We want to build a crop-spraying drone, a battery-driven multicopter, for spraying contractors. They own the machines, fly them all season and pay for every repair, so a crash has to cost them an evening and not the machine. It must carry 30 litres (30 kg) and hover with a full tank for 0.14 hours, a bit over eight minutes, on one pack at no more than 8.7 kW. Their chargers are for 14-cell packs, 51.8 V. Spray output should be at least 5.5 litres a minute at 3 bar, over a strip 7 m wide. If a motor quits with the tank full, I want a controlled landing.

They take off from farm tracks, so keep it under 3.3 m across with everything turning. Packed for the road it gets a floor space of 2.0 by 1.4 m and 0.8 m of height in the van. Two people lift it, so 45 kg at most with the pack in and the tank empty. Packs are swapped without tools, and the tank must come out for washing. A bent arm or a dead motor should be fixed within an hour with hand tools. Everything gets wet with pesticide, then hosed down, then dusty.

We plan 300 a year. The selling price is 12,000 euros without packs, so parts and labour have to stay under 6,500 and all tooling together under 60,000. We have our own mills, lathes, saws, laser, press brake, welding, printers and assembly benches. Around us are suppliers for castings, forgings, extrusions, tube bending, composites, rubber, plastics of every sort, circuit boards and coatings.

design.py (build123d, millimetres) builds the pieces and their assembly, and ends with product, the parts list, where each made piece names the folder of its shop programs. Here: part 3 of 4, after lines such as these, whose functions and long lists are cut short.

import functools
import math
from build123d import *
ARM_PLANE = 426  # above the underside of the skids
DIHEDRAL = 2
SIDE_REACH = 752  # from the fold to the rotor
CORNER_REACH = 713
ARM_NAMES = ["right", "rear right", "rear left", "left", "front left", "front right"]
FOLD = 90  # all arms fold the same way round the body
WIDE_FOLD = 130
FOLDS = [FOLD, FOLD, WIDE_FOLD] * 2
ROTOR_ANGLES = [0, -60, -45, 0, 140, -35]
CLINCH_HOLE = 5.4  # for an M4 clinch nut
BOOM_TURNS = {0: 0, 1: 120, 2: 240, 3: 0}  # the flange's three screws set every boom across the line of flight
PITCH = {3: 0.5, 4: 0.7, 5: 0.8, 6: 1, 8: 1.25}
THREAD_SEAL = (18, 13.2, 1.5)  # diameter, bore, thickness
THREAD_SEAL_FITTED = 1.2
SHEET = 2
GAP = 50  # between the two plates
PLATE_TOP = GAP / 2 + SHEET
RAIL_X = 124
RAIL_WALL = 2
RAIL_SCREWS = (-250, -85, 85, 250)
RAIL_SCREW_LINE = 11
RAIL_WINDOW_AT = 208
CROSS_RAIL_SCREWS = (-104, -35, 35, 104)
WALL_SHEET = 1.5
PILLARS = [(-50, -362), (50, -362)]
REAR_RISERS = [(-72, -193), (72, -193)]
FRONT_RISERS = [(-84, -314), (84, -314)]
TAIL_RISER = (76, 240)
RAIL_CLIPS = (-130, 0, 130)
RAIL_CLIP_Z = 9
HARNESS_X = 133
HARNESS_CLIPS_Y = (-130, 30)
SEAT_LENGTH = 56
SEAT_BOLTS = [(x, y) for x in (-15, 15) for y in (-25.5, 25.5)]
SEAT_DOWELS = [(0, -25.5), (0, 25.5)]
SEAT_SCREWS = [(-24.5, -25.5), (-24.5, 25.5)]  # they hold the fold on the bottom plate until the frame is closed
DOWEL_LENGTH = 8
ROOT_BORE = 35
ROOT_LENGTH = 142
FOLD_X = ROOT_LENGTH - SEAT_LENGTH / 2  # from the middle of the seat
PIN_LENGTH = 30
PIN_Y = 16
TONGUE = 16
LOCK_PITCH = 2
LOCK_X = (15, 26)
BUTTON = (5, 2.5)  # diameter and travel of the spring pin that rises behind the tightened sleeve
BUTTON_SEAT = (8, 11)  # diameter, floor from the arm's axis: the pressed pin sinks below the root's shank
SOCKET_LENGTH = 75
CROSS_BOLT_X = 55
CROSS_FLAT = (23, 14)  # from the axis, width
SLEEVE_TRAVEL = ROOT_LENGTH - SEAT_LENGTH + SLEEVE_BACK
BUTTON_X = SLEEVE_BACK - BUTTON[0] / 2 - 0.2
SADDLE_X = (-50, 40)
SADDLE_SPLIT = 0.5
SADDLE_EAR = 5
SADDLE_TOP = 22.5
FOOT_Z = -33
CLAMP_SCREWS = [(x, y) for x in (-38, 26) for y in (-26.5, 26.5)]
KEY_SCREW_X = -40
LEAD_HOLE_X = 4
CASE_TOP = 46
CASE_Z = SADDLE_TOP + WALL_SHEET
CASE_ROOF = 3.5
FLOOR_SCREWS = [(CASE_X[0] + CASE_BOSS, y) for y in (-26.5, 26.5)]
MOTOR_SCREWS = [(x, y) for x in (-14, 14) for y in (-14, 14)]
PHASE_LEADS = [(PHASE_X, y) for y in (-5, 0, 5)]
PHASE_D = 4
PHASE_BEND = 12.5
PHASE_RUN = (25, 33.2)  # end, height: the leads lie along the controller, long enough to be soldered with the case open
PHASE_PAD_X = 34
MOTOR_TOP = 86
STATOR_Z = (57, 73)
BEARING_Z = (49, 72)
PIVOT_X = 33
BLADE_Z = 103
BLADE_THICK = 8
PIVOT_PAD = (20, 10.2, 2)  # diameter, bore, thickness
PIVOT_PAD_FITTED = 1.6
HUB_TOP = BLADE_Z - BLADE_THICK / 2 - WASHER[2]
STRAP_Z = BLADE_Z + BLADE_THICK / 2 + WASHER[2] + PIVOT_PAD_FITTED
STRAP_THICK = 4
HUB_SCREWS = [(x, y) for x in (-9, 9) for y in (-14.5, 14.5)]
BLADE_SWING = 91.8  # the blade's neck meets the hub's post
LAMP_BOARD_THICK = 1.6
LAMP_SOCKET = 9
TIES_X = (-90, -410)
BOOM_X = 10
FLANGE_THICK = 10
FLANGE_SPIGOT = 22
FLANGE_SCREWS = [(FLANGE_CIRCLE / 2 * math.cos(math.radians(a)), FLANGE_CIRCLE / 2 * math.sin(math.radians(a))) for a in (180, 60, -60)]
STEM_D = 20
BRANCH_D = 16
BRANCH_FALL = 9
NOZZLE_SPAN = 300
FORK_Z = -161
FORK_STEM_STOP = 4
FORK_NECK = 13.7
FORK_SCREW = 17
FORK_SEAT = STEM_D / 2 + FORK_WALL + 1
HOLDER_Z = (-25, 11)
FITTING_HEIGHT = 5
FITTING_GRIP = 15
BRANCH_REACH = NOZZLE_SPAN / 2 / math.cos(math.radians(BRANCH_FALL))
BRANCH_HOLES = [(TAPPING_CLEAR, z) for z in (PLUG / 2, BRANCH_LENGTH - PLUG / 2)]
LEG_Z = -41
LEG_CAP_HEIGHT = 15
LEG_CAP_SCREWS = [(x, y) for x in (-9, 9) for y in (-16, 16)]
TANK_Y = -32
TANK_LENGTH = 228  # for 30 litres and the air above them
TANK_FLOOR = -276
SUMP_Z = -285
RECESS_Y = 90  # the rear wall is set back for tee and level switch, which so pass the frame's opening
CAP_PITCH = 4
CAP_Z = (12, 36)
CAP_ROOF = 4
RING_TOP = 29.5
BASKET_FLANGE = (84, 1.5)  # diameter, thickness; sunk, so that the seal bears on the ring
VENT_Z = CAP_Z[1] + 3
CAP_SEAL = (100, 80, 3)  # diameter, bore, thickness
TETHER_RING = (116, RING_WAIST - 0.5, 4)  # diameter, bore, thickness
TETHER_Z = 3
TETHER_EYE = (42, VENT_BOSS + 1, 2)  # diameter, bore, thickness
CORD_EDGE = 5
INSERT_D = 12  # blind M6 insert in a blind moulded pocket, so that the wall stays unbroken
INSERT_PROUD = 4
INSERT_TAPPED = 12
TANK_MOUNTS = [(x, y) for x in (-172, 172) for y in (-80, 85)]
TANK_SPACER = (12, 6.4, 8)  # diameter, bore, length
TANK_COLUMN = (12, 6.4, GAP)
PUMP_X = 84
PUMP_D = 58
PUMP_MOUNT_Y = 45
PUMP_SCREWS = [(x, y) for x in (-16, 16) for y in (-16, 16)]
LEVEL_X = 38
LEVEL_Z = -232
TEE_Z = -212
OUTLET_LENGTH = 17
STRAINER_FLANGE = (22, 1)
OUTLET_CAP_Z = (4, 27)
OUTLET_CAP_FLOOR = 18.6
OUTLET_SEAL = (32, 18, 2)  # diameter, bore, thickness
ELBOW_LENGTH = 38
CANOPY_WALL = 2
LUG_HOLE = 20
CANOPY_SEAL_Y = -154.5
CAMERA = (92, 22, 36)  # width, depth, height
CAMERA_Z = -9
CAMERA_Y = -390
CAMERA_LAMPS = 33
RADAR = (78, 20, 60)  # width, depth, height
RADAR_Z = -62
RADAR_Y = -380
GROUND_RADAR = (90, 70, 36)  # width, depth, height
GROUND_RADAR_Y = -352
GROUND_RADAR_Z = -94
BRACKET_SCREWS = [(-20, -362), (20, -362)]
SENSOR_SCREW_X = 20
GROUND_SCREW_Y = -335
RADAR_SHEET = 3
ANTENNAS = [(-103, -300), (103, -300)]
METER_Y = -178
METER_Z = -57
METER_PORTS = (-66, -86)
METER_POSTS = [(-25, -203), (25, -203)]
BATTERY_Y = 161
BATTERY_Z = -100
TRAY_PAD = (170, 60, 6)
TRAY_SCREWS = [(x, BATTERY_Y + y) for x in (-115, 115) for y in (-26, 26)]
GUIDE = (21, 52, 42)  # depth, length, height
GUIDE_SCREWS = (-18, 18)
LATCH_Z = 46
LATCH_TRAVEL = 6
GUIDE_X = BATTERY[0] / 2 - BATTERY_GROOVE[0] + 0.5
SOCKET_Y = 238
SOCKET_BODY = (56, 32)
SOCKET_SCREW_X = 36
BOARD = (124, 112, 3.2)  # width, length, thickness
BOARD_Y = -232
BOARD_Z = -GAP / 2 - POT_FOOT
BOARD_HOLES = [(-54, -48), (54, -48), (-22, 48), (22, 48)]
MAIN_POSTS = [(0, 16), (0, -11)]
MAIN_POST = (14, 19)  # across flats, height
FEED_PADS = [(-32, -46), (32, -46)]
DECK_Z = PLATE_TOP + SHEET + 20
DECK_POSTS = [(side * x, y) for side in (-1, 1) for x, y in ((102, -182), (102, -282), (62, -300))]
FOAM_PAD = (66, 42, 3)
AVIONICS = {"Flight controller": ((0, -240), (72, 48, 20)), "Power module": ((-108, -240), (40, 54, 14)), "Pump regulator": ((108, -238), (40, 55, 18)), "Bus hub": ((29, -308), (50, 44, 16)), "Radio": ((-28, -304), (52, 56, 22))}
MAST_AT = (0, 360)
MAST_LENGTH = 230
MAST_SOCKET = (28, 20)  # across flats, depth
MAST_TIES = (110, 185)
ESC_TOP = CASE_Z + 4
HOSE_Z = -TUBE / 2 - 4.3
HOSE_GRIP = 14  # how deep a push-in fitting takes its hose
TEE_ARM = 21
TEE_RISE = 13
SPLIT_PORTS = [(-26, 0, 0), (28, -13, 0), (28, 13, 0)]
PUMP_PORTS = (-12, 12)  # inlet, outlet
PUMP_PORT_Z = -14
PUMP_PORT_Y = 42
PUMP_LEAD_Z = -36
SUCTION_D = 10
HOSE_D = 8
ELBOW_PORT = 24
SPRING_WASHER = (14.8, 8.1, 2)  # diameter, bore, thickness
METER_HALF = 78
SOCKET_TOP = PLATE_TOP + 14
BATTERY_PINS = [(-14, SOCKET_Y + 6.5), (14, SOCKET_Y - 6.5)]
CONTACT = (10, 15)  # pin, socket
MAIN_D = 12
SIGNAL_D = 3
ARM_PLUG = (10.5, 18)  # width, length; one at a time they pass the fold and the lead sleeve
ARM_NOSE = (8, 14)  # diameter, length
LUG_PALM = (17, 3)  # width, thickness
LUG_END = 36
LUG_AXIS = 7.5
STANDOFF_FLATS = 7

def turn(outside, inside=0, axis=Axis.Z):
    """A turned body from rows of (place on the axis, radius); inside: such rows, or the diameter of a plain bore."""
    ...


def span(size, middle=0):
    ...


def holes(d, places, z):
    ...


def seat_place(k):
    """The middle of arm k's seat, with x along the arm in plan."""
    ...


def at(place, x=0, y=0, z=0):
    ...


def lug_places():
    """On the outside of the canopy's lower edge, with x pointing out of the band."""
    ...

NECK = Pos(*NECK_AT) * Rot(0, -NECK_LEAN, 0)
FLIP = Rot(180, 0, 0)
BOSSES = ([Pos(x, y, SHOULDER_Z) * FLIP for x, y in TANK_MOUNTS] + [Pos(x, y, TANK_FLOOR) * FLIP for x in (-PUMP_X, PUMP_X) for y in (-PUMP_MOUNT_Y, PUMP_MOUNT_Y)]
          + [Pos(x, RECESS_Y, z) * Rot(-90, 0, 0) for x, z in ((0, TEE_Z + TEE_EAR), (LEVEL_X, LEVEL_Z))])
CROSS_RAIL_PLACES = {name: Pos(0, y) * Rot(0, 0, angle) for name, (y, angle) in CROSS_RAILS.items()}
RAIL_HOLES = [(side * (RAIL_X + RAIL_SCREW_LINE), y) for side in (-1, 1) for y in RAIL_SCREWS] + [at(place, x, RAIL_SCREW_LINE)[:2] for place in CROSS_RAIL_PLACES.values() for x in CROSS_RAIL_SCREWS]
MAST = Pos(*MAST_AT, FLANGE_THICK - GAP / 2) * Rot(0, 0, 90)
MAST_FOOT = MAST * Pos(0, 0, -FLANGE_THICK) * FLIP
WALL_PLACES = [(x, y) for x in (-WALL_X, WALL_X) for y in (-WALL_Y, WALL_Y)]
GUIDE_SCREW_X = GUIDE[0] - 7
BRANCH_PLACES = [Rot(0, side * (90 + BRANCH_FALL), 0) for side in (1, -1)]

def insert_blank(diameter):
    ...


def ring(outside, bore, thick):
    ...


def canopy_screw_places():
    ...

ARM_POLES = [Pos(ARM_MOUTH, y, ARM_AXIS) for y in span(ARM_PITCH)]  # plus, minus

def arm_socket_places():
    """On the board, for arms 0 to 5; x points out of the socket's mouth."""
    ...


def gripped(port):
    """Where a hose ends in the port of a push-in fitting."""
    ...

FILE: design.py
def make_deck_post():
    length, stud, undercut = DECK_Z - PLATE_TOP - SHEET, 8, 1.5 * PITCH[4]
    with BuildPart() as post:
        turn([(0, 3.57), (0.56, 4.13), (length - 0.56, 4.13), (length, 3.57)])
        with BuildSketch():
            RegularPolygon(STANDOFF_FLATS / 2, 6, major_radius=False, rotation=30)
        extrude(amount=length, mode=Mode.INTERSECT)
        turn([(-stud, 1.58), (0.42 - stud, 2), (-undercut, 2), (-undercut, 1.545), (0, 1.545)])
        holes(4, [(0, 0)], (length - stud, length))
    return post.part


def make_spring_washer():
    return ring(*SPRING_WASHER)


def make_tank_spacer():
    return ring(*TANK_SPACER)


def make_tank_column():
    """Under each mount of the tank, it shares the load between the two plates."""
    return ring(*TANK_COLUMN)


def dowel(d, length):
    with BuildPart() as pin:
        turn([(0, 0.4 * d), (0.1 * d, d / 2), (length - 0.1 * d, d / 2), (length, 0.4 * d)])
    return pin.part


def make_insert():
    with BuildPart() as insert:
        add(insert_blank(INSERT_D))
        holes(6, [(0, 0)], (INSERT_PROUD - INSERT_TAPPED, INSERT_PROUD))
    return insert.part


def make_clinch_nut():
    with BuildPart() as nut:
        turn([(-0.9, CLINCH_HOLE / 2), (0, CLINCH_HOLE / 2), (0, 3.95), (2, 3.95)], 4)
    return nut.part


# ---------------------------------------------------------------- layout, in the order of assembly

PLACES, BODIES, JOINS, JOINTS, STOPS, DRIVES, CABLES, ORDER = {}, {}, [], [], [], [], [], []
BODY = Pos(0, 0, ARM_PLANE)
TANK = BODY * Pos(0, TANK_Y)
PCB = BODY * Pos(0, BOARD_Y, BOARD_Z)
ARM_SOCKETS = [PCB * Pos(0, 0, BOARD[2]) * place for place in arm_socket_places()]
LUGS = [PCB * Pos(x, y, BOARD[2] + MAIN_POST[1]) * Rot(0, 0, 180) for x, y in MAIN_POSTS]
SEATS = [BODY * seat_place(k) for k in range(6)]
ARMS = [seat * Rot(0, -DIHEDRAL, 0) * Pos(FOLD_X, 0) for seat in SEATS]
MOTORS = [arm * Pos(CORNER_REACH if k % 3 else SIDE_REACH, 0) for k, arm in enumerate(ARMS)]
BOOMS = {k: MOTORS[k] * Pos(BOOM_X, 0, FOOT_Z) * Rot(0, 0, turn_by) for k, turn_by in BOOM_TURNS.items()}
PUMPS = [TANK * Pos(x, 0, TANK_FLOOR - INSERT_PROUD - SHEET) for x in (-PUMP_X, PUMP_X)]
OUTLET = TANK * Pos(0, 0, SUMP_Z) * FLIP
ALONG_X, ALONG_Y, AGAINST_Y = Rot(0, 90, 0), Rot(-90, 0, 0), Rot(90, 0, 0)  # turn z that way


def way(place, x=0, y=0, z=1):
    return tuple(Vector(at(place, x, y, z)) - place.position)


def copy(name, places, body=None):
    """Notes where copies of a piece lie, and gives their names."""
    known = PLACES.setdefault(name, [])
    places = places if isinstance(places, list) else [places]
    names = [f"{name}-{len(known) + i + 1}" for i in range(len(places))]
    known += places
    if body:
        BODIES.setdefault(body, []).extend(names)
    return names


def put(steps, name, places, travel=40, body=None, toward=None, join=None):
    """One step of assembly: the copies come along their own z, or from toward; join: (copy, kind)."""
    names = copy(name, places, body)
    steps.append({"put": names, "from": toward or way(PLACES[name][-1]), "travel": travel})
    JOINS.extend([one, *join] for one in names if join)
    return names[0]


def put_group(steps, name, members, toward, travel):
    steps += [{"group": name, "steps": members}, {"put": ["@" + name], "from": toward, "travel": travel}]


def put_in_place(name, place, how, body=None, join=None):
    names = copy(name, place, body)
    ORDER.append({"put": names, "in_place": how})
    JOINS.extend([one, *join] for one in names if join)


def spots(frame, points, z, turned=Location()):
    return [frame * Pos(x, y, z) * turned for x, y in points]


def lay_rail(name, place, screws, label, pad_x):
    steps = []
    rail = put(steps, name, place)
    for turned, z in ((Location(), RAIL_WALL - GAP / 2), (FLIP, GAP / 2 - RAIL_WALL)):
        nuts = copy("Clinch nut", spots(place, [(x, RAIL_SCREW_LINE) for x in screws], z, turned))
        steps.append({"put": nuts, "path": [way(turned, 0, 0, 6), way(place, 0, 20, 0)]})
        JOINS.extend([nut, rail, "press"] for nut in nuts)
    if pad_x is not None:  # it keeps the tank's wall off the edges of the plates
        put(steps, "Guide pad", place * Pos(pad_x, 0) * AGAINST_Y, 10, join=(rail, "glue"))
    if name == "Rail":
        steps.append({"put": copy("Window trim", spots(place, [(x, 0) for x in span(2 * RAIL_WINDOW_AT)], 0, AGAINST_Y)), "from": way(place, 0, -1, 0), "travel": 10})
        put(steps, "Cable clip", spots(place, [(x, RAIL_WALL) for x in RAIL_CLIPS], RAIL_CLIP_Z, AGAINST_Y * Rot(0, 0, 90)), toward=way(place, 0, 1, 0), join=(rail, "glue"))
    put_group(ORDER, label, steps, (0, 0, 1), 60)


def lay_bottom():
    steps = []
    plate = put(steps, "Bottom plate", BODY * Pos(0, 0, -PLATE_TOP))
    put(steps, "Cable clip", spots(BODY, [(HARNESS_X, y) for y in HARNESS_CLIPS_Y], -PLATE_TOP), toward=(0, 0, -1), join=(plate, "glue"))
    put(steps, "Grommet", spots(BODY, FRONT_RISERS[1:], -GAP / 2), 8)
    put(steps, "Tank column", spots(TANK, TANK_MOUNTS, -GAP / 2), join=(plate, "glue"))  # so that they stay when the tank is out
    put_group(ORDER, "bottom", steps, (0, 0, 1), 40)
    for angle, side in ((90, "left"), (-90, "right")):
        lay_rail("Rail", BODY * Rot(0, 0, angle) * Pos(0, RAIL_X), RAIL_SCREWS, f"{side} rail", math.copysign(1, angle) * TANK_Y)
    for name, place in CROSS_RAIL_PLACES.items():  # the middle one carries the side arms' moment between tank and battery
        lay_rail("Cross rail", BODY * place, CROSS_RAIL_SCREWS, f"{name} cross rail", None if name == "rear" else 0)
    put(ORDER, "Button screw M4x8", spots(BODY, RAIL_HOLES, -PLATE_TOP, FLIP))
    put(ORDER, "Standoff M4x50", spots(BODY, PILLARS, -GAP / 2))
    put(ORDER, "Standoff M4x30", spots(BODY, METER_POSTS, -PLATE_TOP, FLIP))
    put(ORDER, "Button screw M4x10", spots(BODY, PILLARS, -PLATE_TOP, FLIP))
    put(ORDER, "Button screw M4x10", spots(BODY, METER_POSTS, -GAP / 2))
    put(ORDER, "Boom flange", BODY * MAST_FOOT, toward=(0, 0, 1))
    put(ORDER, "Cap screw M3x20", spots(BODY * MAST_FOOT, FLANGE_SCREWS, SHEET))
    put(ORDER, "Lock nut M3", spots(BODY * MAST_FOOT, FLANGE_SCREWS, -FLANGE_THICK, FLIP))
    put(ORDER, "Battery tray", BODY * Pos(0, BATTERY_Y), toward=(0, 0, -1))
    put(ORDER, "Button screw M4x10", spots(BODY, TRAY_SCREWS, -PLATE_TOP - SHEET, FLIP))
    put(ORDER, "Lock nut M4", spots(BODY, TRAY_SCREWS, -GAP / 2), 60)
    put(ORDER, "Tray pad", BODY * Pos(0, BATTERY_Y, BATTERY_Z - TRAY_PAD[2]), 140, join=("Battery tray-1", "glue"))
    for i, (lug, screw_place) in enumerate(zip(lug_places(), canopy_screw_places())):
        steps = []
        name = put(steps, "Canopy lug", BODY * lug)
        put(steps, "Clinch nut", BODY * screw_place * Pos(0, 0, -CANOPY_WALL - SHEET) * FLIP, 8, join=(name, "press"))
        put_group(ORDER, f"lug {i + 1}", steps, (0, 0, 1), 40)
    feet = [at(lug, -LUG_HOLE)[:2] for lug in lug_places()]
    put(ORDER, "Button screw M4x10", spots(BODY, feet, -PLATE_TOP, FLIP))
    put(ORDER, "Lock nut M4", spots(BODY, feet, SHEET - GAP / 2))


def lay_nose():
    across = BODY * Rot(0, 0, 90)
    pair = [(x, 0) for x in span(2 * SENSOR_SCREW_X)]
    steps, face = [], BODY * Pos(0, CAMERA_Y, CAMERA_Z) * AGAINST_Y
    put(steps, "Camera bracket", across)
    steps.append({"put": copy("Camera", face) + copy("Camera lamp", spots(face, [(x, 0) for x in span(2 * CAMERA_LAMPS)], CAMERA[1] - 5)), "from": (0, -1, 0), "travel": 20})
    put(steps, "Button screw M3x8", spots(face, pair, -SHEET, FLIP), 15)
    put_group(ORDER, "camera", steps, (0, 0, -1), 60)
    steps, face, floor = [], BODY * Pos(0, RADAR_Y, RADAR_Z) * AGAINST_Y, BODY * Pos(0, GROUND_RADAR_Y, GROUND_RADAR_Z) * FLIP
    put(steps, "Radar bracket", across)
    put(steps, "Front radar", face)
    put(steps, "Button screw M4x10", spots(face, pair, -RADAR_SHEET, FLIP), 60)
    put(steps, "Ground radar", floor)
    put(steps, "Button screw M4x10", spots(BODY * Pos(0, GROUND_SCREW_Y), pair, GROUND_RADAR_Z + RADAR_SHEET), 70)
    put_group(ORDER, "radars", steps, (0, 0, -1), 40)
    put(ORDER, "Cap screw M4x14", spots(BODY, BRACKET_SCREWS, -GAP / 2))
    ORDER.append({"put": copy("Lock nut M4", spots(BODY, BRACKET_SCREWS, -PLATE_TOP - SHEET - RADAR_SHEET, FLIP)), "path": [(0, 0, -10), (0, 50, 0)]})
    put(ORDER, "Antenna", spots(BODY, ANTENNAS, -PLATE_TOP), toward=(0, 0, -1))
    put(ORDER, "Lock nut M6", spots(BODY, ANTENNAS, -GAP / 2))


def lay_board():
    tray, steps = put(ORDER, "Board tray", PCB, 60), []
    board = put(steps, "Distribution board", PCB)
    put(steps, "Arm socket", ARM_SOCKETS, 15, join=(board, "solder"))
    put(steps, "Terminal post", spots(PCB, MAIN_POSTS, BOARD[2]), join=(board, "solder"))
    put_group(ORDER, "board", steps, (0, 0, 1), 60)
    put(ORDER, "Cap screw M3x16", spots(PCB, BOARD_HOLES, -PLATE_TOP - BOARD_Z, FLIP))
    put(ORDER, "Lock nut M3", spots(PCB, BOARD_HOLES, BOARD[2]))
    put_in_place("Potting", PCB, "poured", join=(tray, "glue"))
    put(ORDER, "Cable lug", LUGS)
    put(ORDER, "Spring washer", [lug * Pos(0, 0, LUG_PALM[1]) for lug in LUGS])
    put(ORDER, "Button screw M8x16", [lug * Pos(0, 0, LUG_PALM[1] + SPRING_WASHER[2]) for lug in LUGS])
    for lug in LUGS:
        put_in_place("Terminal boot", lug, "opened")


def socket_name(k):
    return f"Wide fold socket-{k // 3 + 1}" if FOLDS[k] == WIDE_FOLD else f"Fold socket-{k - k // 3 + 1}"


def lay_fold(k):
    arm, name, steps = ARMS[k], ARM_NAMES[k], []
    middle, body = arm * Pos(-FOLD_X, 0), f"{name} arm"
    lower = put(steps, "Arm seat", middle * Rot(0, 180, 0))
    put(steps, "Seat dowel", middle * Pos(0, 0, -ROOT_BORE / 2 - DOWEL_LENGTH + 0.5), 15, toward=way(arm, 0, 0, -1), join=(lower, "press"))
    put(steps, "Seat dowel", spots(SEATS[k], SEAT_DOWELS, 0.2 - PLATE_TOP), 15, toward=(0, 0, -1), join=(lower, "press"))
    put_group(ORDER, f"{name} seat", steps, (0, 0, 1), 70)
    steps, catch = [], arm * Pos(BUTTON_X, -BUTTON_SEAT[1]) * AGAINST_Y
    socket = put(steps, socket_name(k).rpartition("-")[0], arm, body=body)
    for turned in (Location(), FLIP):
        put(steps, "Fold bush", arm * Pos(0, PIN_Y) * turned * Pos(0, 0, TONGUE / 2), 25, body, join=(socket, "press"))
    root = put(steps, "Fold root", arm, 20, toward=way(arm, -1, 0, 0))
    put(steps, "Fold pin", arm * Pos(0, PIN_Y, -PIN_LENGTH / 2), join=(root, "press"))
    parts = copy("Catch body", catch) + copy("Catch pin", catch, f"{name} catch")
    steps.append({"put": parts, "from": way(catch), "travel": 25})
    JOINS.append([parts[0], root, "glue"])
    put(steps, "Lock sleeve", arm, ROOT_LENGTH + LOCK_X[1] + 5, f"{name} sleeve", way(arm, -1, 0, 0))
    steps[-1]["aside"] = {parts[1]: way(catch, 0, 0, -BUTTON[1])}
    JOINTS.append({"name": f"{name} catch", "type": "slide", "on": "frame", "moves": f"{name} catch", "at": at(catch), "axis": way(catch, 0, 0, -1), "range": [0, BUTTON[1]], "holds_by": parts[::-1]})
    put_group(ORDER, f"{name} fold", steps, way(arm), 70)
    put(ORDER, "Arm seat", middle)
    put(ORDER, "Cap screw M3x40", spots(SEATS[k], SEAT_SCREWS, -PLATE_TOP, FLIP), 50)

def lay_top():
    put(ORDER, "Side wall", [BODY * Pos(x - WALL_SHEET / 2, y) * Rot(0, 0, 90) * AGAINST_Y for x, y in WALL_PLACES], 60, toward=(0, 0, 1), join=("Bottom plate-1", "glue"))
    steps = []
    plate = put(steps, "Top plate", BODY * Pos(0, 0, GAP / 2))
    put(steps, "Clinch nut", spots(BODY, DECK_POSTS, GAP / 2, FLIP), 10, join=(plate, "press"))
    put(steps, "Grommet", spots(BODY, [*FRONT_RISERS, TAIL_RISER], PLATE_TOP), 8)
    guides = [BODY * Pos(0, BATTERY_Y, PLATE_TOP) * Rot(0, 0, angle) * Pos(GUIDE_X, 0) for angle in (0, 180)]
    put(steps, "Battery guide", guides)
    steps.append({"put": copy("Battery socket", BODY) + copy("Socket contact", spots(BODY, BATTERY_PINS, SOCKET_TOP)), "from": (0, 0, 1), "travel": 40})
    put(steps, "Cap screw M4x12", [place for guide in guides for place in spots(guide, [(GUIDE_SCREW_X, y) for y in GUIDE_SCREWS], -SHEET, FLIP)])
    put(steps, "Button screw M4x8", spots(BODY, [(x, SOCKET_Y) for x in span(2 * SOCKET_SCREW_X)], GAP / 2, FLIP))
    put_group(ORDER, "top", steps, (0, 0, 1), 60)
    put(ORDER, "Button screw M4x8", spots(BODY, RAIL_HOLES + PILLARS, PLATE_TOP))
    put(ORDER, "Leg socket", [SEATS[k] * Pos(0, 0, LEG_Z) for k in (1, 2, 4, 5)], toward=(0, 0, -1))
    put(ORDER, "Cap screw M5x65", [place for seat in SEATS for place in spots(seat, SEAT_BOLTS, PLATE_TOP)], 80)
    put(ORDER, "Lock nut M5", [place for k in (0, 3) for place in spots(SEATS[k], SEAT_BOLTS, -PLATE_TOP, FLIP)], 20)
    put(ORDER, "Landing loop", [BODY, BODY * Rot(0, 0, 180)], toward=(0, 0, -1))
    for i, k in enumerate((1, 2, 4, 5)):
        loop = f"Landing loop-{1 + (k in (2, 4))}"
        put(ORDER, "Leg cap", SEATS[k] * Pos(0, 0, LEG_Z), 20, toward=(0, 0, -1), join=(loop, "clamp"))
        JOINS.append([f"Leg socket-{i + 1}", loop, "clamp"])
    put(ORDER, "Cap screw M4x25", [place for k in (1, 2, 4, 5) for place in spots(SEATS[k], LEG_CAP_SCREWS, LEG_Z - SADDLE_SPLIT - LEG_CAP_HEIGHT, FLIP)], 30)


def lay_arm(k):
    arm, motor, name, steps = ARMS[k], MOTORS[k], ARM_NAMES[k], []
    body, rotor, out = f"{name} arm", f"{name} rotor", way(arm, 1, 0, 0)
    socket = socket_name(k)
    tube = put(steps, "Corner tube" if k % 3 else "Side tube", arm, body=body, join=(socket, "glue"))
    unit = []
    put(unit, "Controller case", motor, body=body)
    spun = motor * Rot(0, 0, ROTOR_ANGLES[k])
    fixed = copy("Motor base", motor, body) + copy("Motor stator", motor, body) + copy("Motor grommet", motor, body) + copy("Motor bearing outer", [motor * Pos(0, 0, z) for z in BEARING_Z], body)
    moving = copy("Motor bell", spun, rotor) + copy("Motor magnet ring", spun, rotor) + copy("Motor bearing inner", [spun * Pos(0, 0, z) for z in BEARING_Z], rotor)
    unit.append({"put": fixed + moving, "from": way(motor), "travel": 30})
    put(unit, "Cap screw M4x10", spots(motor, MOTOR_SCREWS, CASE_TOP - CASE_ROOF, FLIP), 40, body)
    floor = []
    plate = put(floor, "Case floor", motor * Pos(0, 0, SADDLE_TOP), body=body)
    put(floor, "Speed controller", motor, body=body, join=(plate, "glue"))  # its whole base plate lies in a film of heat-conducting epoxy, so that case, saddle and tube cool it
    put_group(unit, f"{name} controller", floor, way(motor, 0, 0, -1), 40)
    put(unit, "Button screw M3x8", spots(motor, FLOOR_SCREWS, SADDLE_TOP, FLIP), 15, body)
    saddle = put(steps, "Upper saddle", motor, body=body)
    put(steps, "Lead sleeve", motor * Pos(LEAD_HOLE_X, 0, CASE_Z) * FLIP, 15, body, way(motor), (saddle, "press"))
    put(steps, "Lower saddle", motor, body=body, toward=way(motor, 0, 0, -1))
    put_group(steps, f"{name} power unit", unit, way(motor), 30)
    put(steps, "Cap screw M4x40", spots(motor, CLAMP_SCREWS, -SADDLE_EAR, FLIP), 60, body)
    put(steps, "Button screw M4x16", motor * Pos(KEY_SCREW_X, 0, FOOT_Z) * FLIP, 25, body)
    lamp, end = [], motor * Pos(SADDLE_X[1], 0) * ALONG_X
    lens = put(lamp, "Lamp lens", end, body=body, join=(tube, "glue"))
    put(lamp, "Lamp board", end * Pos(0, 0, -LAMP_BOARD_THICK), 15, body, way(arm, -1, 0, 0), (lens, "glue"))
    put_group(steps, f"{name} lamp", lamp, out, 20)
    put_group(ORDER, body, steps, out, 70)
    put(ORDER, "Cap screw M6x55", arm * Pos(CROSS_BOLT_X, CROSS_FLAT[0]) * ALONG_Y, 65, body)
    put(ORDER, "Lock nut M6", arm * Pos(CROSS_BOLT_X, -CROSS_FLAT[0]) * AGAINST_Y, 15, body)
    put_in_place("Transport strap", arm * Pos(SOCKET_LENGTH + 2, 0) * ALONG_X, "wound", body, (tube, "tie"))
    # the arm comes with its leads, which are drawn through the fold and plugged in through the hatch; the plugs are held by their sprung contacts
    plugs = copy("Arm plug", ARM_SOCKETS[k] * ARM_POLES[0]) + copy("Arm return plug", ARM_SOCKETS[k] * ARM_POLES[1])
    ORDER.append({"put": plugs, "path": [way(ARM_SOCKETS[k], *move) for move in ((ARM_NOSE[1] + 1, 0, 0), (0, 0, 14), (-10, 0, 0), (0, 0, 80))]})
    JOINS.extend([plug, f"Arm socket-{k + 1}", "press"] for plug in plugs)
    # the sleeve leaves the socket's thread after five and a half turns and slides the rest of the way
    JOINTS.append({"name": f"{name} lock", "type": "screw", "on": "frame", "moves": f"{name} sleeve", "at": at(arm), "axis": way(arm, -1, 0, 0), "pitch": LOCK_PITCH, "range": [0, UNLOCKED], "comes_out": True,
                   "after": {f"{name} catch": BUTTON[1]}, "holds_by": [f"Catch pin-{k + 1}", f"Lock sleeve-{k + 1}"]})
    JOINTS.append({"name": f"{name} fold", "type": "hinge", "on": "frame", "moves": body, "at": at(arm, 0, PIN_Y), "axis": way(arm), "range": [0, FOLDS[k]], "holds_by": [f"Lock sleeve-{k + 1}", socket],
                   "after": {**PARKED, **{f"{ARM_NAMES[(k + step) % 6]} fold": angle for step, angle in ([(2, 60), (1, FOLD)] if FOLDS[k] == WIDE_FOLD else [(1, 60)])}}})
    JOINTS.append({"name": rotor, "type": "hinge", "on": body, "moves": rotor, "at": at(motor, 0, 0, MOTOR_TOP), "axis": way(motor)})
    STOPS.extend({"joint": f"{name} fold", "at": angle, "between": [socket, f"Fold root-{k + 1}"]} for angle in (0, FOLDS[k]))
    DRIVES.append({"joint": rotor, "by": [fixed[1], moving[1]], "rated": 5, "peak": 9, "speed": 25200})


def lay_rotor(k):
    name, spun, steps = ARM_NAMES[k], MOTORS[k] * Rot(0, 0, ROTOR_ANGLES[k]), []
    rotor, sides = f"{name} rotor", [spun * Rot(0, 0, angle) * Pos(PIVOT_X, 0) for angle in (0, 180)]
    hub = put(steps, "Rotor hub", spun, body=rotor)
    put(steps, "Pivot sleeve", [side * Pos(0, 0, HUB_TOP) for side in sides], 20, rotor)
    put(steps, "Blade washer", [side * Pos(0, 0, HUB_TOP) for side in sides], 20, rotor)
    blades = [put(steps, "Blade CW" if k % 2 else "Blade CCW", side * Pos(0, 0, BLADE_Z), 20, f"{name} blade {i + 1}") for i, side in enumerate(sides)]
    put(steps, "Blade washer", [side * Pos(0, 0, BLADE_Z + BLADE_THICK / 2) for side in sides], 20, rotor)
    put(steps, "Pivot pad", [side * Pos(0, 0, STRAP_Z - (PIVOT_PAD[2] + PIVOT_PAD_FITTED) / 2) for side in sides], 20, rotor)
    put(steps, "Hub strap", spun * Pos(0, 0, STRAP_Z), 20, rotor)
    put(steps, "Button screw M6x25", [side * Pos(0, 0, STRAP_Z + STRAP_THICK) for side in sides], 30, rotor)
    put_group(ORDER, f"{name} propeller", steps, way(spun), 30)
    put(ORDER, "Cap screw M4x16", spots(spun, HUB_SCREWS, HUB_TOP), 35, rotor)
    for i, (side, blade) in enumerate(zip(sides, blades)):
        joint = f"{name} blade {i + 1}"
        JOINTS.append({"name": joint, "type": "hinge", "on": rotor, "moves": joint, "at": at(side, 0, 0, BLADE_Z), "axis": way(side), "range": [-BLADE_SWING, BLADE_SWING], "holds_by": [f"Blade washer-{4 * k + 3 + i}", blade]})
        STOPS.extend({"joint": joint, "at": angle, "between": [blade, hub]} for angle in (-BLADE_SWING, BLADE_SWING))


def holder_places(boom):
    drop = BRANCH_REACH * math.sin(math.radians(BRANCH_FALL))
    return [boom * Rot(0, 0, angle) * Pos(NOZZLE_SPAN / 2, 0, FORK_Z - drop) for angle in (0, 180)]


def tee_place(boom):
    return boom * Pos(0, FORK_SEAT + 6.5, FORK_Z + FORK_SCREW + TEE_RISE)


def put_seal(steps, port, body=None):
    """Lays a seal on a port that looks along its z, and gives the place of the fitting's shoulder."""
    put(steps, "Thread seal", port * Pos(0, 0, (THREAD_SEAL_FITTED - THREAD_SEAL[2]) / 2), 10, body)
    return port * Pos(0, 0, THREAD_SEAL_FITTED)


def lay_boom(k):
    boom, body, steps = BOOMS[k], f"{ARM_NAMES[k]} arm", []
    fork, down = boom * Pos(0, 0, FORK_Z), way(boom, 0, 0, -1)
    put(ORDER, "Boom flange", boom, 20, body, down)
    put(ORDER, "Cap screw M3x16", spots(boom, FLANGE_SCREWS, -FLANGE_THICK, FLIP), 45, body)
    stem = put(steps, "Boom stem", fork * Pos(0, 0, FORK_STEM_STOP), body=body)
    junction = put(steps, "Boom fork", fork, 35, body, down, (stem, "glue"))
    put(steps, "Boom tee", tee_place(boom), 15, body, way(boom, 0, 1, 0))
    put(steps, "Cap screw M3x35", fork * Pos(0, FORK_SEAT + 3.5, FORK_SCREW) * ALONG_Y, 45, body)
    put(steps, "Lock nut M3", fork * Pos(0, -FORK_SEAT, FORK_SCREW) * AGAINST_Y, 15, body)
    for place, holder in zip(BRANCH_PLACES, holder_places(boom)):
        branch, mouth = fork * place, holder * Pos(0, 0, HOLDER_Z[0])
        put(steps, "Boom branch", branch * Pos(0, 0, FORK_NECK), 35, body, join=(junction, "glue"))
        moulding = put(steps, "Nozzle holder", holder, 35, body, way(branch))
        put(steps, "Tapping screw 2.9x16", [branch * Pos(0, BRANCH_D / 2, FORK_NECK + z) * ALONG_Y for _, z in BRANCH_HOLES], 20, body)
        put(steps, "Hose fitting", holder * Pos(0, 0, HOLDER_Z[1]), 15, body, join=(moulding, "press"))
        steps.append({"put": [one for part in NOZZLE_PARTS for one in copy(part, mouth, body)], "from": down, "travel": 20})
    put_group(ORDER, f"{ARM_NAMES[k]} boom", steps, down, 30)
    for side in (ALONG_Y, AGAINST_Y):
        put(ORDER, "Button screw M4x8", boom * Pos(0, 0, -FLANGE_THICK - FLANGE_SPIGOT / 2) * side * Pos(0, 0, STEM_D / 2), 15, body)
    for x in TIES_X:
        put_in_place("Hose tie", MOTORS[k] * Pos(x, 0), "tied", body, (f"{'Corner' if k % 3 else 'Side'} tube-{(1, 1, 2, 2)[k]}", "tie"))


def lay_tank():
    steps, neck = [], TANK * NECK
    tank = put(steps, "Tank", TANK)
    for place in BOSSES:
        put(steps, "Insert", TANK * place, 20, join=(tank, "press"))
    ring_name = put(steps, "Filler ring", neck, 15, join=(tank, "weld"))  # spin welds
    put(steps, "Outlet spigot", OUTLET, 15, join=(tank, "weld"))
    put(steps, "Outlet strainer", OUTLET * Pos(0, 0, OUTLET_LENGTH - STRAINER_FLANGE[1]), 75)
    put(steps, "Outlet seal", OUTLET * Pos(0, 0, (OUTLET_LENGTH + OUTLET_CAP_FLOOR - OUTLET_SEAL[2]) / 2), 10)
    put(steps, "Outlet cap", OUTLET, 25)
    put(steps, "Outlet elbow", put_seal(steps, OUTLET * Pos(0, 0, OUTLET_CAP_Z[1])), 15)
    for side, place in zip(("left", "right"), PUMPS):
        pump, name = [], f"{side} pump"
        put(pump, "Pump bracket", place)
        parts = copy("Pump case", place) + copy("Pump rotor", place, name)
        pump.append({"put": parts, "from": (0, 0, -1), "travel": 15})
        put(pump, "Button screw M3x8", spots(place, PUMP_SCREWS, SHEET), 15)
        put_group(steps, name, pump, (0, 0, -1), 20)
        put(steps, "Button screw M6x10", spots(place, [(0, -PUMP_MOUNT_Y), (0, PUMP_MOUNT_Y)], 0, FLIP), 20)
        JOINTS.append({"name": name, "type": "hinge", "on": "frame", "moves": name, "at": at(place, 0, 0, -50), "axis": (0, 0, 1)})
        DRIVES.append({"joint": name, "by": parts, "rated": 0.14, "peak": 0.28, "speed": 18000})
    ear, level = (TANK * place * Pos(0, 0, INSERT_PROUD) for place in BOSSES[-2:])
    put(steps, "Suction tee", SUCTION_TEE, 30, toward=(0, 1, 0))
    put(steps, "Button screw M6x10", ear * Pos(0, 0, 3), 20)
    put(steps, "Level switch", level, 15)
    put(steps, "Cap screw M6x16", level * Pos(0, 0, 8), 25)
    put(ORDER, "Tank pad", spots(TANK, TANK_MOUNTS, PLATE_TOP), join=("Top plate-1", "glue"))
    put(ORDER, "Tank spacer", spots(TANK, TANK_MOUNTS, PLATE_TOP))
    put_group(ORDER, "tank", steps, (0, 0, 1), 480)
    put(ORDER, "Cap screw M6x70", spots(TANK, TANK_MOUNTS, -PLATE_TOP, FLIP), 75)
    put(ORDER, "Flow meter", BODY, 20, toward=(0, 0, -1))
    put(ORDER, "Button screw M4x10", spots(BODY, METER_POSTS, METER_Z - 3, FLIP), 50)
    put(ORDER, "Tether ring", neck * Pos(0, 0, TETHER_Z), 35, join=(ring_name, "press"))
    put(ORDER, "Filler basket", neck * Pos(0, 0, RING_TOP - BASKET_FLANGE[1]), 85)
    steps = []
    cap = put(steps, "Filler cap", neck, body="cap")
    put(steps, "Cap seal", neck * Pos(0, 0, CAP_Z[1] - CAP_ROOF - CAP_SEAL[2]), 30, "cap", way(neck, 0, 0, -1))
    put(steps, "Tether eye", neck * Pos(0, 0, CAP_Z[1]), 15, "tether eye")
    put(steps, "Cap vent", put_seal(steps, neck * Pos(0, 0, VENT_Z), "cap"), 15, "cap")
    put_group(ORDER, "filler cap", steps, way(neck), 30)
    JOINTS.append({"name": "cap", "type": "screw", "on": "frame", "moves": "cap", "at": at(neck), "axis": way(neck), "pitch": CAP_PITCH, "range": [0, 1800], "comes_out": True, "holds_by": [cap, ring_name]})
    JOINTS.append({"name": "tether eye", "type": "hinge", "on": "cap", "moves": "tether eye", "at": at(neck, 0, 0, CAP_Z[1]), "axis": way(neck), "slack": True})
    put(ORDER, "Line splitter", SPLITTERS, 30, toward=(0, 0, -1))


def avionics_place(name):
    return BODY * Pos(*AVIONICS[name][0], DECK_Z + SHEET + FOAM_PAD[2] * (name == "Flight controller"))


def lay_deck():
    steps, top = [], DECK_Z + SHEET
    put(steps, "Board cover", BODY * Pos(0, 0, PLATE_TOP))
    put(steps, "Grommet", spots(BODY, REAR_RISERS, PLATE_TOP + SHEET), 8)
    put_group(ORDER, "cover", steps, (0, 0, 1), 30)
    put(ORDER, "Deck post", spots(BODY, DECK_POSTS, PLATE_TOP + SHEET))
    steps = []
    deck = put(steps, "Deck", BODY * Pos(0, 0, DECK_Z))
    put(steps, "Grommet", spots(BODY, REAR_RISERS + FRONT_RISERS, top), 8)
    put_group(ORDER, "deck", steps, (0, 0, 1), 30)
    put(ORDER, "Button screw M4x8", spots(BODY, DECK_POSTS, top))
    pad = put(ORDER, "Foam pad", BODY * Pos(*AVIONICS["Flight controller"][0], top), join=(deck, "glue"))
    for name in AVIONICS:
        put(ORDER, name, avionics_place(name), join=(pad if name == "Flight controller" else deck, "glue"))  # adhesive pads


def lay_mast():
    mast, head = put(ORDER, "Mast", BODY * MAST, 60, join=("Top plate-1", "glue")), BODY * MAST * Pos(0, 0, MAST_LENGTH)
    put(ORDER, "Satellite antenna", head)
    for side, fastener in ((ALONG_Y, "Cap screw M3x35"), (AGAINST_Y, "Lock nut M3")):
        put(ORDER, "Button screw M4x8", BODY * MAST * Pos(0, 0, FLANGE_SPIGOT / 2) * side * Pos(0, 0, STEM_D / 2))
        put(ORDER, fastener, head * Pos(0, 0, -MAST_SOCKET[1] / 2) * side * Pos(0, 0, MAST_SOCKET[0] / 2))
    for z in MAST_TIES:
        put_in_place("Mast tie", BODY * Pos(*MAST_AT, z) * Rot(0, -90, 0), "tied", join=(mast, "tie"))


def lay_covers():
    put(ORDER, "Canopy seal", BODY * Pos(0, CANOPY_SEAL_Y, PLATE_TOP), 20, toward=(0, -1, 1), join=("Top plate-1", "glue"))
    put(ORDER, "Canopy", BODY, 220)
    for place in canopy_screw_places():
        put(ORDER, "Button screw M4x8", BODY * place, 15)
    ORDER.append({"put": copy("Battery", BODY, "battery") + copy("Battery contact", spots(BODY, BATTERY_PINS, SOCKET_TOP), "battery"), "from": (0, 0, 1), "travel": 180})
    latches = {"right latch": 0, "left latch": 180}
    for name, angle in latches.items():
        latch = BODY * Pos(0, BATTERY_Y, LATCH_Z) * Rot(0, 0, angle) * Pos(GUIDE_X + GUIDE[0], 0) * ALONG_X
        parts = copy("Latch body", latch) + copy("Latch pin", latch, name)
        ORDER.append({"put": parts, "from": way(latch), "travel": 35})
        JOINTS.append({"name": name, "type": "slide", "on": "frame", "moves": name, "at": at(latch), "axis": way(latch), "range": [0, LATCH_TRAVEL], "holds_by": parts[::-1]})
    JOINTS.append({"name": "battery", "type": "slide", "on": "frame", "moves": "battery", "at": at(BODY, 0, BATTERY_Y), "axis": (0, 0, 1), "range": [0, 175], "comes_out": True,
                   "after": dict.fromkeys(latches, LATCH_TRAVEL), "holds_by": ["Latch pin-1", "Battery-1"]})


NOZZLE_PARTS = ["Nozzle body", "Nozzle nut", "Nozzle O-ring", "Nozzle diaphragm", "Tip strainer", "Nozzle cap"]
TEE_Y = RECESS_Y + INSERT_PROUD + 8
SUCTION_TEE = TANK * Pos(0, TEE_Y, TEE_Z)
SPLITTERS = [BODY * Pos(-152, METER_Y, METER_PORTS[1]) * Rot(0, 0, 180), BODY * Pos(170, METER_Y + 18, -58)]
UNLOCKED = 360 * SLEEVE_TRAVEL / LOCK_PITCH
BLADES_FOLDED = {f"{name} blade {i}": angle for name in ARM_NAMES for i, angle in ((1, 90), (2, -90))}
ROTORS_PARKED = {f"{name} rotor": 90 - angle for name, angle in zip(ARM_NAMES, ROTOR_ANGLES)}
CATCHES_PRESSED = {f"{name} catch": BUTTON[1] for name in ARM_NAMES}
LOCKS_OPEN = {f"{name} lock": UNLOCKED for name in ARM_NAMES}
PARKED = {**ROTORS_PARKED, **BLADES_FOLDED, **LOCKS_OPEN}


def lay_out():
    lay_bottom()
    lay_nose()
    lay_board()
    for k in range(6):
        lay_fold(k)
    lay_top()
    for k in range(6):
        lay_arm(k)
    lay_deck()
    lay_mast()
    lay_tank()
    for k in BOOMS:
        lay_boom(k)
    for k in range(6):
        lay_rotor(k)
    lay_covers()


# ---------------------------------------------------------------- cables and hoses

RED, DARK, SIGNAL, HOSE = "#c01818 rubber", "black rubber", "#2a2a30 rubber", "white plastic"
POWER_D, PUMP_LEAD_D, BRAID_D = 4.6, 4, 11
MAIN_LANES = (-133.8, -146.2)
SIGNAL_LANE, POWER_LANES = -1.5, (-5.6, -10.4)  # heights along the rails, under the main leads
BRAID_IN_ROOT = [(-70, 2), (-30, 2)]  # along the arm, height
BRAID_IN_TUBE = [(24, 2), (46, 9.5), (100, 9.5)]  # over the cross bolt
SLACK_HEIGHT, SLACK_STEP, SLACK_WAVES = 12, 44, 9
# corners and radii of the hoses' slack between Y connector and arm, long enough for each arm's fold
HOSE_LOOPS = {0: ([(330, -130, -62), (420, 150, -46)], [150, 70, 90]), 1: ([(275, -60, -70), (290, 440, -90)], [110, 130, 130]),
              2: ([(-275, -60, -100), (-300, 300, -100)], [110, 260, 130]), 3: ([(-330, -130, -76), (-440, -40, -44)], [190, 260, 130])}
DECK_TOP = DECK_Z + SHEET
PORT_Z = DECK_TOP + 8  # the sockets of the cased units


def on(place, *points, body="frame"):
    return [(body, Vector(at(place, *p))) for p in points]


def cable(d, finish, corners, bends=()):
    """A cable along straight runs between the corners, which are rounded to the radii in bends, and after those to 3.6 diameters."""
    points = [p for _, p in corners]
    radii = [*bends, *[3.6 * d] * len(points)]
    runs = [b - a for a, b in zip(points, points[1:])]
    backs = [0, *(radius * math.tan(math.radians(a.get_angle(b)) / 2) for radius, a, b in zip(radii, runs, runs[1:])), 0]
    room = [min(1, 0.98 * run.length / max(a + b, 1e-6)) for run, a, b in zip(runs, backs, backs[1:])]
    through = [(corners[0][0], points[0], runs[0])]
    for i in range(1, len(runs)):
        back = backs[i] * min(room[i - 1], room[i])
        through += [(corners[i][0], points[i] + run.normalized() * step, run) for run, step in ((runs[i - 1], -back), (runs[i], back))][back < 0.5:]
    through.append((corners[-1][0], points[-1], runs[-1]))
    kept = [row for row, after in zip(through, through[1:]) if row is through[0] or (after[1] - row[1]).length > 1.5] + through[-1:]
    CABLES.append({"d": d, "finish": finish, "through": [[body, [round(v, 2) for v in p], [round(v, 4) for v in run.normalized()]] for body, p, run in kept]})


def port(name, face, along=0):
    """The middle of a socket in the face (x, y) of a cased unit, moved along that face."""
    (x, y), (width, length, _) = AVIONICS[name]
    z = PORT_Z + FOAM_PAD[2] * (name == "Flight controller")
    return x + face[0] * (width / 2 - 1.5) + along * abs(face[1]), y + face[1] * (length / 2 - 1.5) + along * abs(face[0]), z


def through_fold(k, y=0, z=0):
    """The way of the braided sleeve, or of a lead that lies y and z from its middle."""
    return on(ARMS[k], *((x, y, height + z) for x, height in BRAID_IN_ROOT)) + on(ARMS[k], *((x, y, height + z) for x, height in BRAID_IN_TUBE), body=f"{ARM_NAMES[k]} arm")


def through_arm(k, lane, y, z, up):
    """Into the root, through the fold and up to the speed controller at up = (x, y). The leads lie in loose waves in the tube, which pay out 40 mm for folding; the stiff sleeve pushes them back."""
    body = f"{ARM_NAMES[k]} arm"
    waves = [(BRAID_IN_TUBE[-1][0] + i * SLACK_STEP, y, z + (-1) ** i * SLACK_HEIGHT) for i in range(1, SLACK_WAVES + 1)]
    return (on(SEATS[k], (-SEAT_LENGTH / 2 - 26, y, lane), (0, y, lane)) + through_fold(k, y, z) + on(ARMS[k], *waves, body=body)
            + on(MOTORS[k], (-60, up[1], z - 4), (*up, z - 4), (*up, CASE_Z), body=body))


def along_rail(k, z):
    """From the rail's front window to arm k."""
    side = 1 if k in (0, 1, 5) else -1
    return on(BODY, *((side * x, y, z) for x, y in ([(124, -185)] if k > 3 else [(132, -214), (132, 126)] if k % 3 else [(140, -196)])))


def lay_power():
    # plus and minus lie side by side in the left rail, so that their fields cancel
    (inner, outer), (plus, minus) = MAIN_LANES, (BOARD_Y + y for _, y in MAIN_POSTS)
    for lug, (x, y), front, bends, finish in zip(LUGS, BATTERY_PINS[::-1], ([(inner, plus)], [(-60, minus), (outer, -224)]), ([38, 55], [60, 48, 68]), (RED, DARK)):
        cable(MAIN_D, finish, on(lug, (LUG_END, 0, LUG_AXIS)) + on(BODY * Pos(0, 0, RAIL_CLIP_Z), *front, (front[-1][0], y), (x - CONTACT[0] / 2, y)), bends)
    for k, socket in enumerate(ARM_SOCKETS):
        body = f"{ARM_NAMES[k]} arm"
        for pole, lane, z, x, finish in zip(ARM_POLES, POWER_LANES, span(-POWER_D), (-2, 3.5), (RED, DARK)):
            cable(POWER_D, finish, on(socket * pole, (ARM_PLUG[1], 0), (ARM_PLUG[1] + 12, 0)) + along_rail(k, lane) + through_arm(k, lane, 0.7, z, (LEAD_HOLE_X + x, 3)))
        cable(BRAID_D, DARK, through_fold(k))
        for x, y in PHASE_LEADS:
            corners = [(PHASE_PAD_X, ESC_TOP), PHASE_RUN, (x, PHASE_RUN[1]), (x, STATOR_Z[0])]
            cable(PHASE_D, DARK, on(MOTORS[k], *((along, y, z) for along, z in corners), body=body), [PHASE_BEND] * 2)
        for y, finish in ((0.7, RED), (-0.7, DARK)):
            cable(1.2, finish, on(MOTORS[k], (LEAD_HOLE_X + 4, y - 4, CASE_Z), (LEAD_HOLE_X + 4, y - 4, -2), (SADDLE_X[1] - 14, y, -LAMP_SOCKET), (SADDLE_X[1] - LAMP_BOARD_THICK, y, -LAMP_SOCKET), body=body))
    for (x, y), (rx, ry), name in zip(FEED_PADS, FRONT_RISERS, ("Power module", "Pump regulator")):
        for pole, finish in ((1, RED), (-1, DARK)):
            pin, end, rise = (x + 2.5 * pole, BOARD_Y + y), port(name, (0, -1), 1.3 * pole - math.copysign(8, x)), (rx - math.copysign(3, x) + 1.3 * pole, ry + 5)
            cable(2.4, finish, on(BODY, (*pin, BOARD_Z + BOARD[2]), (*pin, 8 + 1.5 * pole), (*rise, 8 + 1.5 * pole), (*rise, 72), (end[0], end[1] - 14, end[2]), end))
    for pole, finish in ((1, RED), (-1, DARK)):
        start = port("Power module", (1, 0), 1.2 * pole - 17)
        cable(2, finish, on(BODY, port("Power module", (1, 0), 1.2 * pole - 2), port("Flight controller", (-1, 0), 1.2 * pole - 2)))
        end = port("Radio", (-1, 0), 17 + 1.2 * pole)
        cable(2, finish, on(BODY, start, (-71 + 1.2 * pole, *start[1:]), (-71 + 1.2 * pole, -270, PORT_Z + 14), (-71 + 1.2 * pole, end[1], PORT_Z + 14), end))
        start, end, y = port("Power module", (0, -1), 1.2 * pole - 8), port("Bus hub", (0, 1), 14 + 1.2 * pole), -272 + 1.2 * pole
        cable(2, finish, on(BODY, start, (start[0], -290 + 1.2 * pole, PORT_Z), (start[0], -290 + 1.2 * pole, PORT_Z + 22), (-60, y, PORT_Z + 22), (end[0], y, PORT_Z + 22), (end[0], y, PORT_Z), end))


def lay_signals():
    for k in range(6):
        side, lane = 1 if k in (0, 1, 5) else -1, {0: 0, 3: 0, 1: 1, 2: 1, 4: -1, 5: -1}[k]
        start = port("Flight controller", (side, 0), 12 + 4 * lane)
        x, y = side * (REAR_RISERS[1][0] + 4 * lane), REAR_RISERS[1][1] - 2
        cable(SIGNAL_D, SIGNAL, on(BODY, start, (side * 50, start[1], start[2]), (side * 62, y - 24, 72), (x, y, 72), (x, y, 2)) + (on(BODY, (side * 112, y - 10, SIGNAL_LANE)) if lane > 0 else [])
              + along_rail(k, SIGNAL_LANE) + through_arm(k, SIGNAL_LANE, -2.5, 0, (LEAD_HOLE_X - 2, -4)))
    for a, b in ((port("Flight controller", (-1, 0), -10), port("Power module", (1, 0), -10)), (port("Flight controller", (1, 0), -8), port("Pump regulator", (-1, 0), -10)),
                 (port("Flight controller", (0, -1), 20), port("Bus hub", (0, 1), -9)), (port("Flight controller", (0, -1), -20), port("Radio", (0, 1), 8))):
        cable(SIGNAL_D, SIGNAL, on(BODY, a, b))
    mast, clips = (MAST_AT[0] + (STEM_D + SIGNAL_D) / 2 + 0.3, MAST_AT[1]), RAIL_CLIP_Z
    tails = [  # along the right rail to the battery's management board and to the satellite receiver
        [(131, 228, clips), (SOCKET_BODY[0] / 2, 228, clips)],
        [(136, 232, clips), (*TAIL_RISER, clips), (*TAIL_RISER, 42), (*mast, 42), (*mast, at(MAST, 0, 0, MAST_LENGTH - MAST_SOCKET[1])[2])],
    ]
    for i, tail in enumerate(tails):
        start, x, y = port("Flight controller", (0, 1), 12 + 6 * i), REAR_RISERS[1][0] - 2 * i, REAR_RISERS[1][1] + 5.5 - 3.5 * i
        cable(SIGNAL_D, SIGNAL, on(BODY, start, (start[0], y, start[2]), (x, y, start[2]), (x, y, clips), (tail[0][0], y, clips), *tail))
    (lx, ly), (rx, ry) = FRONT_RISERS
    for i, (x, y) in enumerate(ANTENNAS):
        start, rise = port("Radio", (-1, 0), -6 - 6 * i), (lx + 3 * i - 2, ly - 2 - 3 * i)
        cable(2, DARK, on(BODY, start, (*rise, start[2]), (*rise, 16), *([(-60, -328, 12), (50, -328, 12), (x, y, 12)] if i else [(x, y, 0)]), (x, y, 11 - PLATE_TOP)))
    start = port("Radio", (-1, 0), -18)
    cable(2.5, DARK, on(BODY, start, (lx + 4, start[1] + 3, start[2]), (lx + 4, start[1] + 3, -4), (-59, -345, -4), (-59, -380, -4), (-59, -380, -46), (-70, -400, -46), (-70, -400, CAMERA_Z), (2 - CAMERA[0] / 2, -400, CAMERA_Z)))
    level, recess = TANK_Y + TANK_LENGTH / 2, TANK_Y + RECESS_Y + INSERT_PROUD + 1.4
    under = lambda i: [(86 + 4 * i, -270, -50), (HARNESS_X + 4 * i - 4, -200, -40), (HARNESS_X + 4 * i - 4, level + 10, -40), (112 + 2 * i, level + 10, -130)]
    drops = [  # from the hub down to the camera, the radars, the flow meter and the level switch
        [(rx, ry - 5, -46), (70, -400, -46), (70, -400, CAMERA_Z), (CAMERA[0] / 2 - 2, -400, CAMERA_Z)],
        [(rx - 4, ry - 3, -84), (66, RADAR_Y - 10, -76), (RADAR[0] / 2, RADAR_Y - 10, -76)],
        [(rx + 4, ry - 3, -70), (104, -330, -108), (84, GROUND_RADAR_Y, -138), (62, GROUND_RADAR_Y, -112), (GROUND_RADAR[0] / 2, GROUND_RADAR_Y, -112)],
        [(rx - 4, ry + 1, -76), (36, -240, -80), (36, METER_Y - 13, -80)],
        [(rx, ry - 1, -50), *under(0), (60, level + 8, -160), (LEVEL_X, recess, -192), (LEVEL_X, recess, LEVEL_Z + 10)],
    ]
    for i, drop in enumerate(drops):
        start = port("Bus hub", (1, 0), -14 + 3.5 * i)
        cable(2.5, DARK, on(BODY, start, (drop[0][0], drop[0][1], start[2]), *drop))
    for i, pump in enumerate(PUMPS):
        start, x = port("Pump regulator", (0, -1), 2 - 4 * i), at(pump)[0]
        z, spot = at(pump, 0, 0, PUMP_LEAD_Z)[2] - ARM_PLANE, (rx + 5 - 3 * i, ry + 1.5 + 3.5 * i)
        cable(PUMP_LEAD_D, DARK, on(BODY, start, (start[0], start[1] - 14, start[2]), (*spot, start[2] + 12), (*spot, -50), *under(i + 1), (math.copysign(110, x), level + 8, -185), (math.copysign(110, x), level + 8, z), (x, TANK_Y + 60, z), (x, TANK_Y + PUMP_D / 2, z)))


def lay_hoses():
    elbow_z, port_z = SUMP_Z - OUTLET_CAP_Z[1] - THREAD_SEAL_FITTED - ELBOW_LENGTH + 10, TANK_FLOOR - INSERT_PROUD - SHEET + PUMP_PORT_Z
    behind = TANK_LENGTH / 2 + 20
    cable(SUCTION_D, HOSE, on(TANK, (0, ELBOW_PORT - HOSE_GRIP, elbow_z), (0, TEE_Y, elbow_z)) + on(SUCTION_TEE, gripped((0, 0, -28))))
    for side, splitter in zip((-1, 1), SPLITTERS):
        (suck, press), port_y, meter_x = (side * PUMP_X + x for x in PUMP_PORTS), PUMP_PORT_Y - HOSE_GRIP, side * (METER_HALF - HOSE_GRIP)
        cable(SUCTION_D, HOSE, on(SUCTION_TEE, gripped((side * 28, 0, 0))) + on(TANK, (suck, TEE_Y, TEE_Z), (suck, TEE_Y, port_z), (suck, port_y, port_z)))
        cable(HOSE_D, HOSE, on(TANK, (press, port_y, port_z), (press, behind, port_z), (press, behind, -190), (side * 130, behind - 4, -125), (side * 130, 60, METER_PORTS[0]))
              + on(BODY, (side * 130, METER_Y, METER_PORTS[0]), (meter_x, METER_Y, METER_PORTS[0])))
        inlet = Vector(SPLIT_PORTS[0])
        cable(HOSE_D, HOSE, on(BODY, (meter_x, METER_Y, METER_PORTS[1]), (side * (METER_HALF + 14), METER_Y, METER_PORTS[1])) + on(splitter, inlet * 1.6, gripped(inlet)))
        for k, outlet in zip((0, 1) if side > 0 else (3, 2), (Vector(p) for p in SPLIT_PORTS[1:][::side])):
            body, tee = f"{ARM_NAMES[k]} arm", tee_place(BOOMS[k])
            sag, bends = HOSE_LOOPS[k]
            cable(HOSE_D, HOSE, on(splitter, gripped(outlet), outlet * 2.2) + on(BODY, *sag) + on(MOTORS[k], (TIES_X[1] - 50, 0, HOSE_Z), (TIES_X[0] + 18, 0, HOSE_Z), body=body)
                  + on(BOOMS[k], *[(34, 8, -45)] * (BOOM_TURNS[k] > 180), body=body) + on(tee, (0, 0, TEE_ARM + 30), gripped((0, 0, TEE_ARM)), body=body), [45, *bends, 30, 50])
            for way_out, holder in zip((1, -1), holder_places(BOOMS[k])):
                top = HOLDER_Z[1] + FITTING_HEIGHT
                cable(6, HOSE, on(tee, gripped((way_out * TEE_ARM, 0, 0)), (way_out * 55, 0, 0), body=body) + on(holder, (-42, 0, top + 38), (0, 0, top + 26), (0, 0, top - FITTING_GRIP), body=body), [90, 45, 22])
    neck = TANK * NECK
    ring_x, eye_x = (CORD_EDGE - size[0] / 2 for size in (TETHER_RING, TETHER_EYE))  # the cap's cord is knotted into both rings
    cable(1, DARK, on(neck, (ring_x, 0, TETHER_Z), (ring_x, 0, TETHER_Z + 6.5), (-70, 0, TETHER_Z + 6.5), (-95, 0, 16), (-84, 0, 62), (-34, 0, 56)) + on(neck, (eye_x, 0, CAP_Z[1] + 14), (eye_x, 0, CAP_Z[1]), body="tether eye"), [3, *[22] * 5])


def lay_cables():
    lay_power()
    lay_signals()
    lay_hoses()


# ---------------------------------------------------------------- pieces

AL, AL_SHEET, AL_PROFILE = "aluminium 6061-T6", "aluminium 5052-H32", "aluminium 6063-T6"
BLACK, ANODISED, SILVER, WHITE = "#17181a paint", "black anodised", "aluminium", "#f1f1ee plastic"
MADE = {
    **{name: (AL, ANODISED) for name in ("Bottom plate", "Top plate", "Side wall", "Fold root", "Fold socket", "Wide fold socket", "Lock sleeve", "Side tube", "Corner tube", "Boom flange", "Boom stem", "Boom branch", "Pump bracket", "Deck", "Mast")},
    **{name: (AL_PROFILE, ANODISED) for name in ("Rail", "Cross rail", "Arm seat", "Leg socket", "Leg cap")},
    **{name: (AL_SHEET, ANODISED) for name in ("Battery tray", "Canopy lug", "Camera bracket", "Radar bracket")},
    **{name: (AL, SILVER) for name in ("Controller case", "Case floor", "Rotor hub", "Hub strap")},
    **{name: (AL_PROFILE, SILVER) for name in ("Upper saddle", "Lower saddle")},
    **{name: ("HDPE", WHITE) for name in ("Tank", "Filler ring", "Outlet spigot")},
    **{name: ("PA6-GF30", "black plastic") for name in ("Boom fork", "Nozzle holder")},
    **{name: ("rubber EPDM", "black rubber") for name in ("Tank pad", "Guide pad", "Pivot pad", "Tether ring")},
    **{name: ("rubber FKM", "black rubber") for name in ("Cap seal", "Outlet seal", "Thread seal")},
    **{name: ("foam", "black rubber") for name in ("Canopy seal", "Foam pad", "Tray pad")},
    "Landing loop": (AL, BLACK), "Pivot sleeve": ("stainless steel 303", "stainless"), "Tether eye": ("PP", "black plastic"), "Filler cap": ("PP", "black plastic"), "Outlet cap": ("PP", "#35261f plastic"), "Battery guide": ("acetal (POM)", "black plastic"), "Canopy": ("ABS", "#b3202c plastic"),
    "Lamp lens": ("PC", "#2fe08a clear"), "Board cover": ("PC", "clear"), "Board tray": ("PA12", "black plastic"), "Lamp board": ("FR4", "green"), "Distribution board": ("FR4", "green"),
}
MOTOR, PUMP = "brushless outrunner motor 9616, 100 KV, 14S, 4 kW peak, with two 6001 bearings", "diaphragm pump with brushless motor, driver, PWM speed input and 4 bar bypass valve, 12 V 60 W, 5 L/min open, 3.2 L/min at 3 bar"
NOZZLE = "anti-drip nozzle G1/4 with adjustable stud, lock nut and O-ring, strainer, cap and 110-02 flat fan tip"
CAMERA_UNIT, LATCH, CATCH = "720p camera with two LED lamps, 12 V 6 W", "index plunger M12x1.5, pin 6, travel 6, with rest position", "spring plunger, smooth body 8 x 8, pin 5, travel 2.5, 8 N, stainless"
PACK = "lithium polymer battery 14S 51.8 V 28 Ah, 25 C, cased, with sunk contacts, protection board with CAN, slow 350 A fuse and thermistor"
PACK_SOCKET = "anti-spark battery socket 350 A, 600 A peak, with floating 10 mm pins, data contacts and potted 35 mm2 leads"
# name as sold, material, finish, grams
BOUGHT = {
    "Motor base": (MOTOR, "aluminium", SILVER, 115), "Motor stator": (MOTOR, "copper", "copper", 330), "Motor bearing outer": (MOTOR, "steel", "steel", 14), "Motor bearing inner": (MOTOR, "steel", "steel", 7),

    "Motor bell": (MOTOR, "aluminium", SILVER, 105), "Motor magnet ring": (MOTOR, "steel", BLACK, 130), "Motor grommet": (MOTOR, "silicone", "black rubber", 0.7),
    "Speed controller": ("sealed speed controller on an aluminium base plate, 14S, 80 A, 120 A peak, field oriented, with 12 V lamp output", "aluminium", "#1d3b2a plastic", 110),
    "Blade CCW": ("folding propeller blade 39.4 x 12, anticlockwise", "carbon-filled PA6", "#1b1b1d plastic", 125), "Blade CW": ("folding propeller blade 39.4 x 12, clockwise", "carbon-filled PA6", "#1b1b1d plastic", 125),
    "Blade washer": ("ptfe washer M10, 10.5 x 20 x 2", "PTFE", "white plastic", 1), "Fold bush": ("flanged composite bush 6 x 8 x 8, flange 12", "mild steel strip with sintered bronze and PTFE lining", "tin-plated steel", 1.8),
    "Fold pin": ("hardened dowel pin 6 m6 x 30, stainless, ISO 8734", "stainless steel 420", "stainless", 6.7), "Catch body": (CATCH, "stainless steel 304", "stainless", 2), "Catch pin": (CATCH, "stainless steel 304", "stainless", 1),
    "Transport strap": ("hook-and-loop strap 20 x 750", "fabric", "black rubber", 7.5), "Cable clip": ("self-adhesive wire saddle 14 x 25", "PA6", "black plastic", 1),
    "Window trim": ("rubber edge trim for 2 mm sheet, 185 long", "rubber EPDM", "black rubber", 3), "Lead sleeve": ("silicone sleeve 15 x 18.5 x 8", "silicone", "black rubber", 0.9),
    "Deck post": ("male-female hexagon standoff M4 x 20 + 8, 7 across flats, brass", "brass", "brass", 7.2), "Tank column": ("aluminium round spacer M6 x 50, plain, outside 12", "aluminium", SILVER, 10.9), "Tank spacer": ("aluminium round spacer M6 x 8, plain, outside 12", "aluminium", SILVER, 1.7),
    "Spring washer": ("spring lock washer M8, DIN 127 B, 8.1 x 14.8 x 2", "stainless steel 304", "stainless", 1.8), "Hose fitting": ("barbed push-in cartridge for 6 mm tube, 10 mm seat, with O-ring, 10 bar", "acetal (POM)", "white plastic", 2),
    "Hose tie": ("cable tie 3.6 x 200, nylon, 180 N", "PA6", "white plastic", 1), "Mast tie": ("cable tie 3.6 x 140, nylon, 180 N", "PA6", "black plastic", 0.6), "Grommet": ("rubber grommet for a 25 mm hole, 25 x 19, 2 mm panel", "rubber", "black rubber", 3),
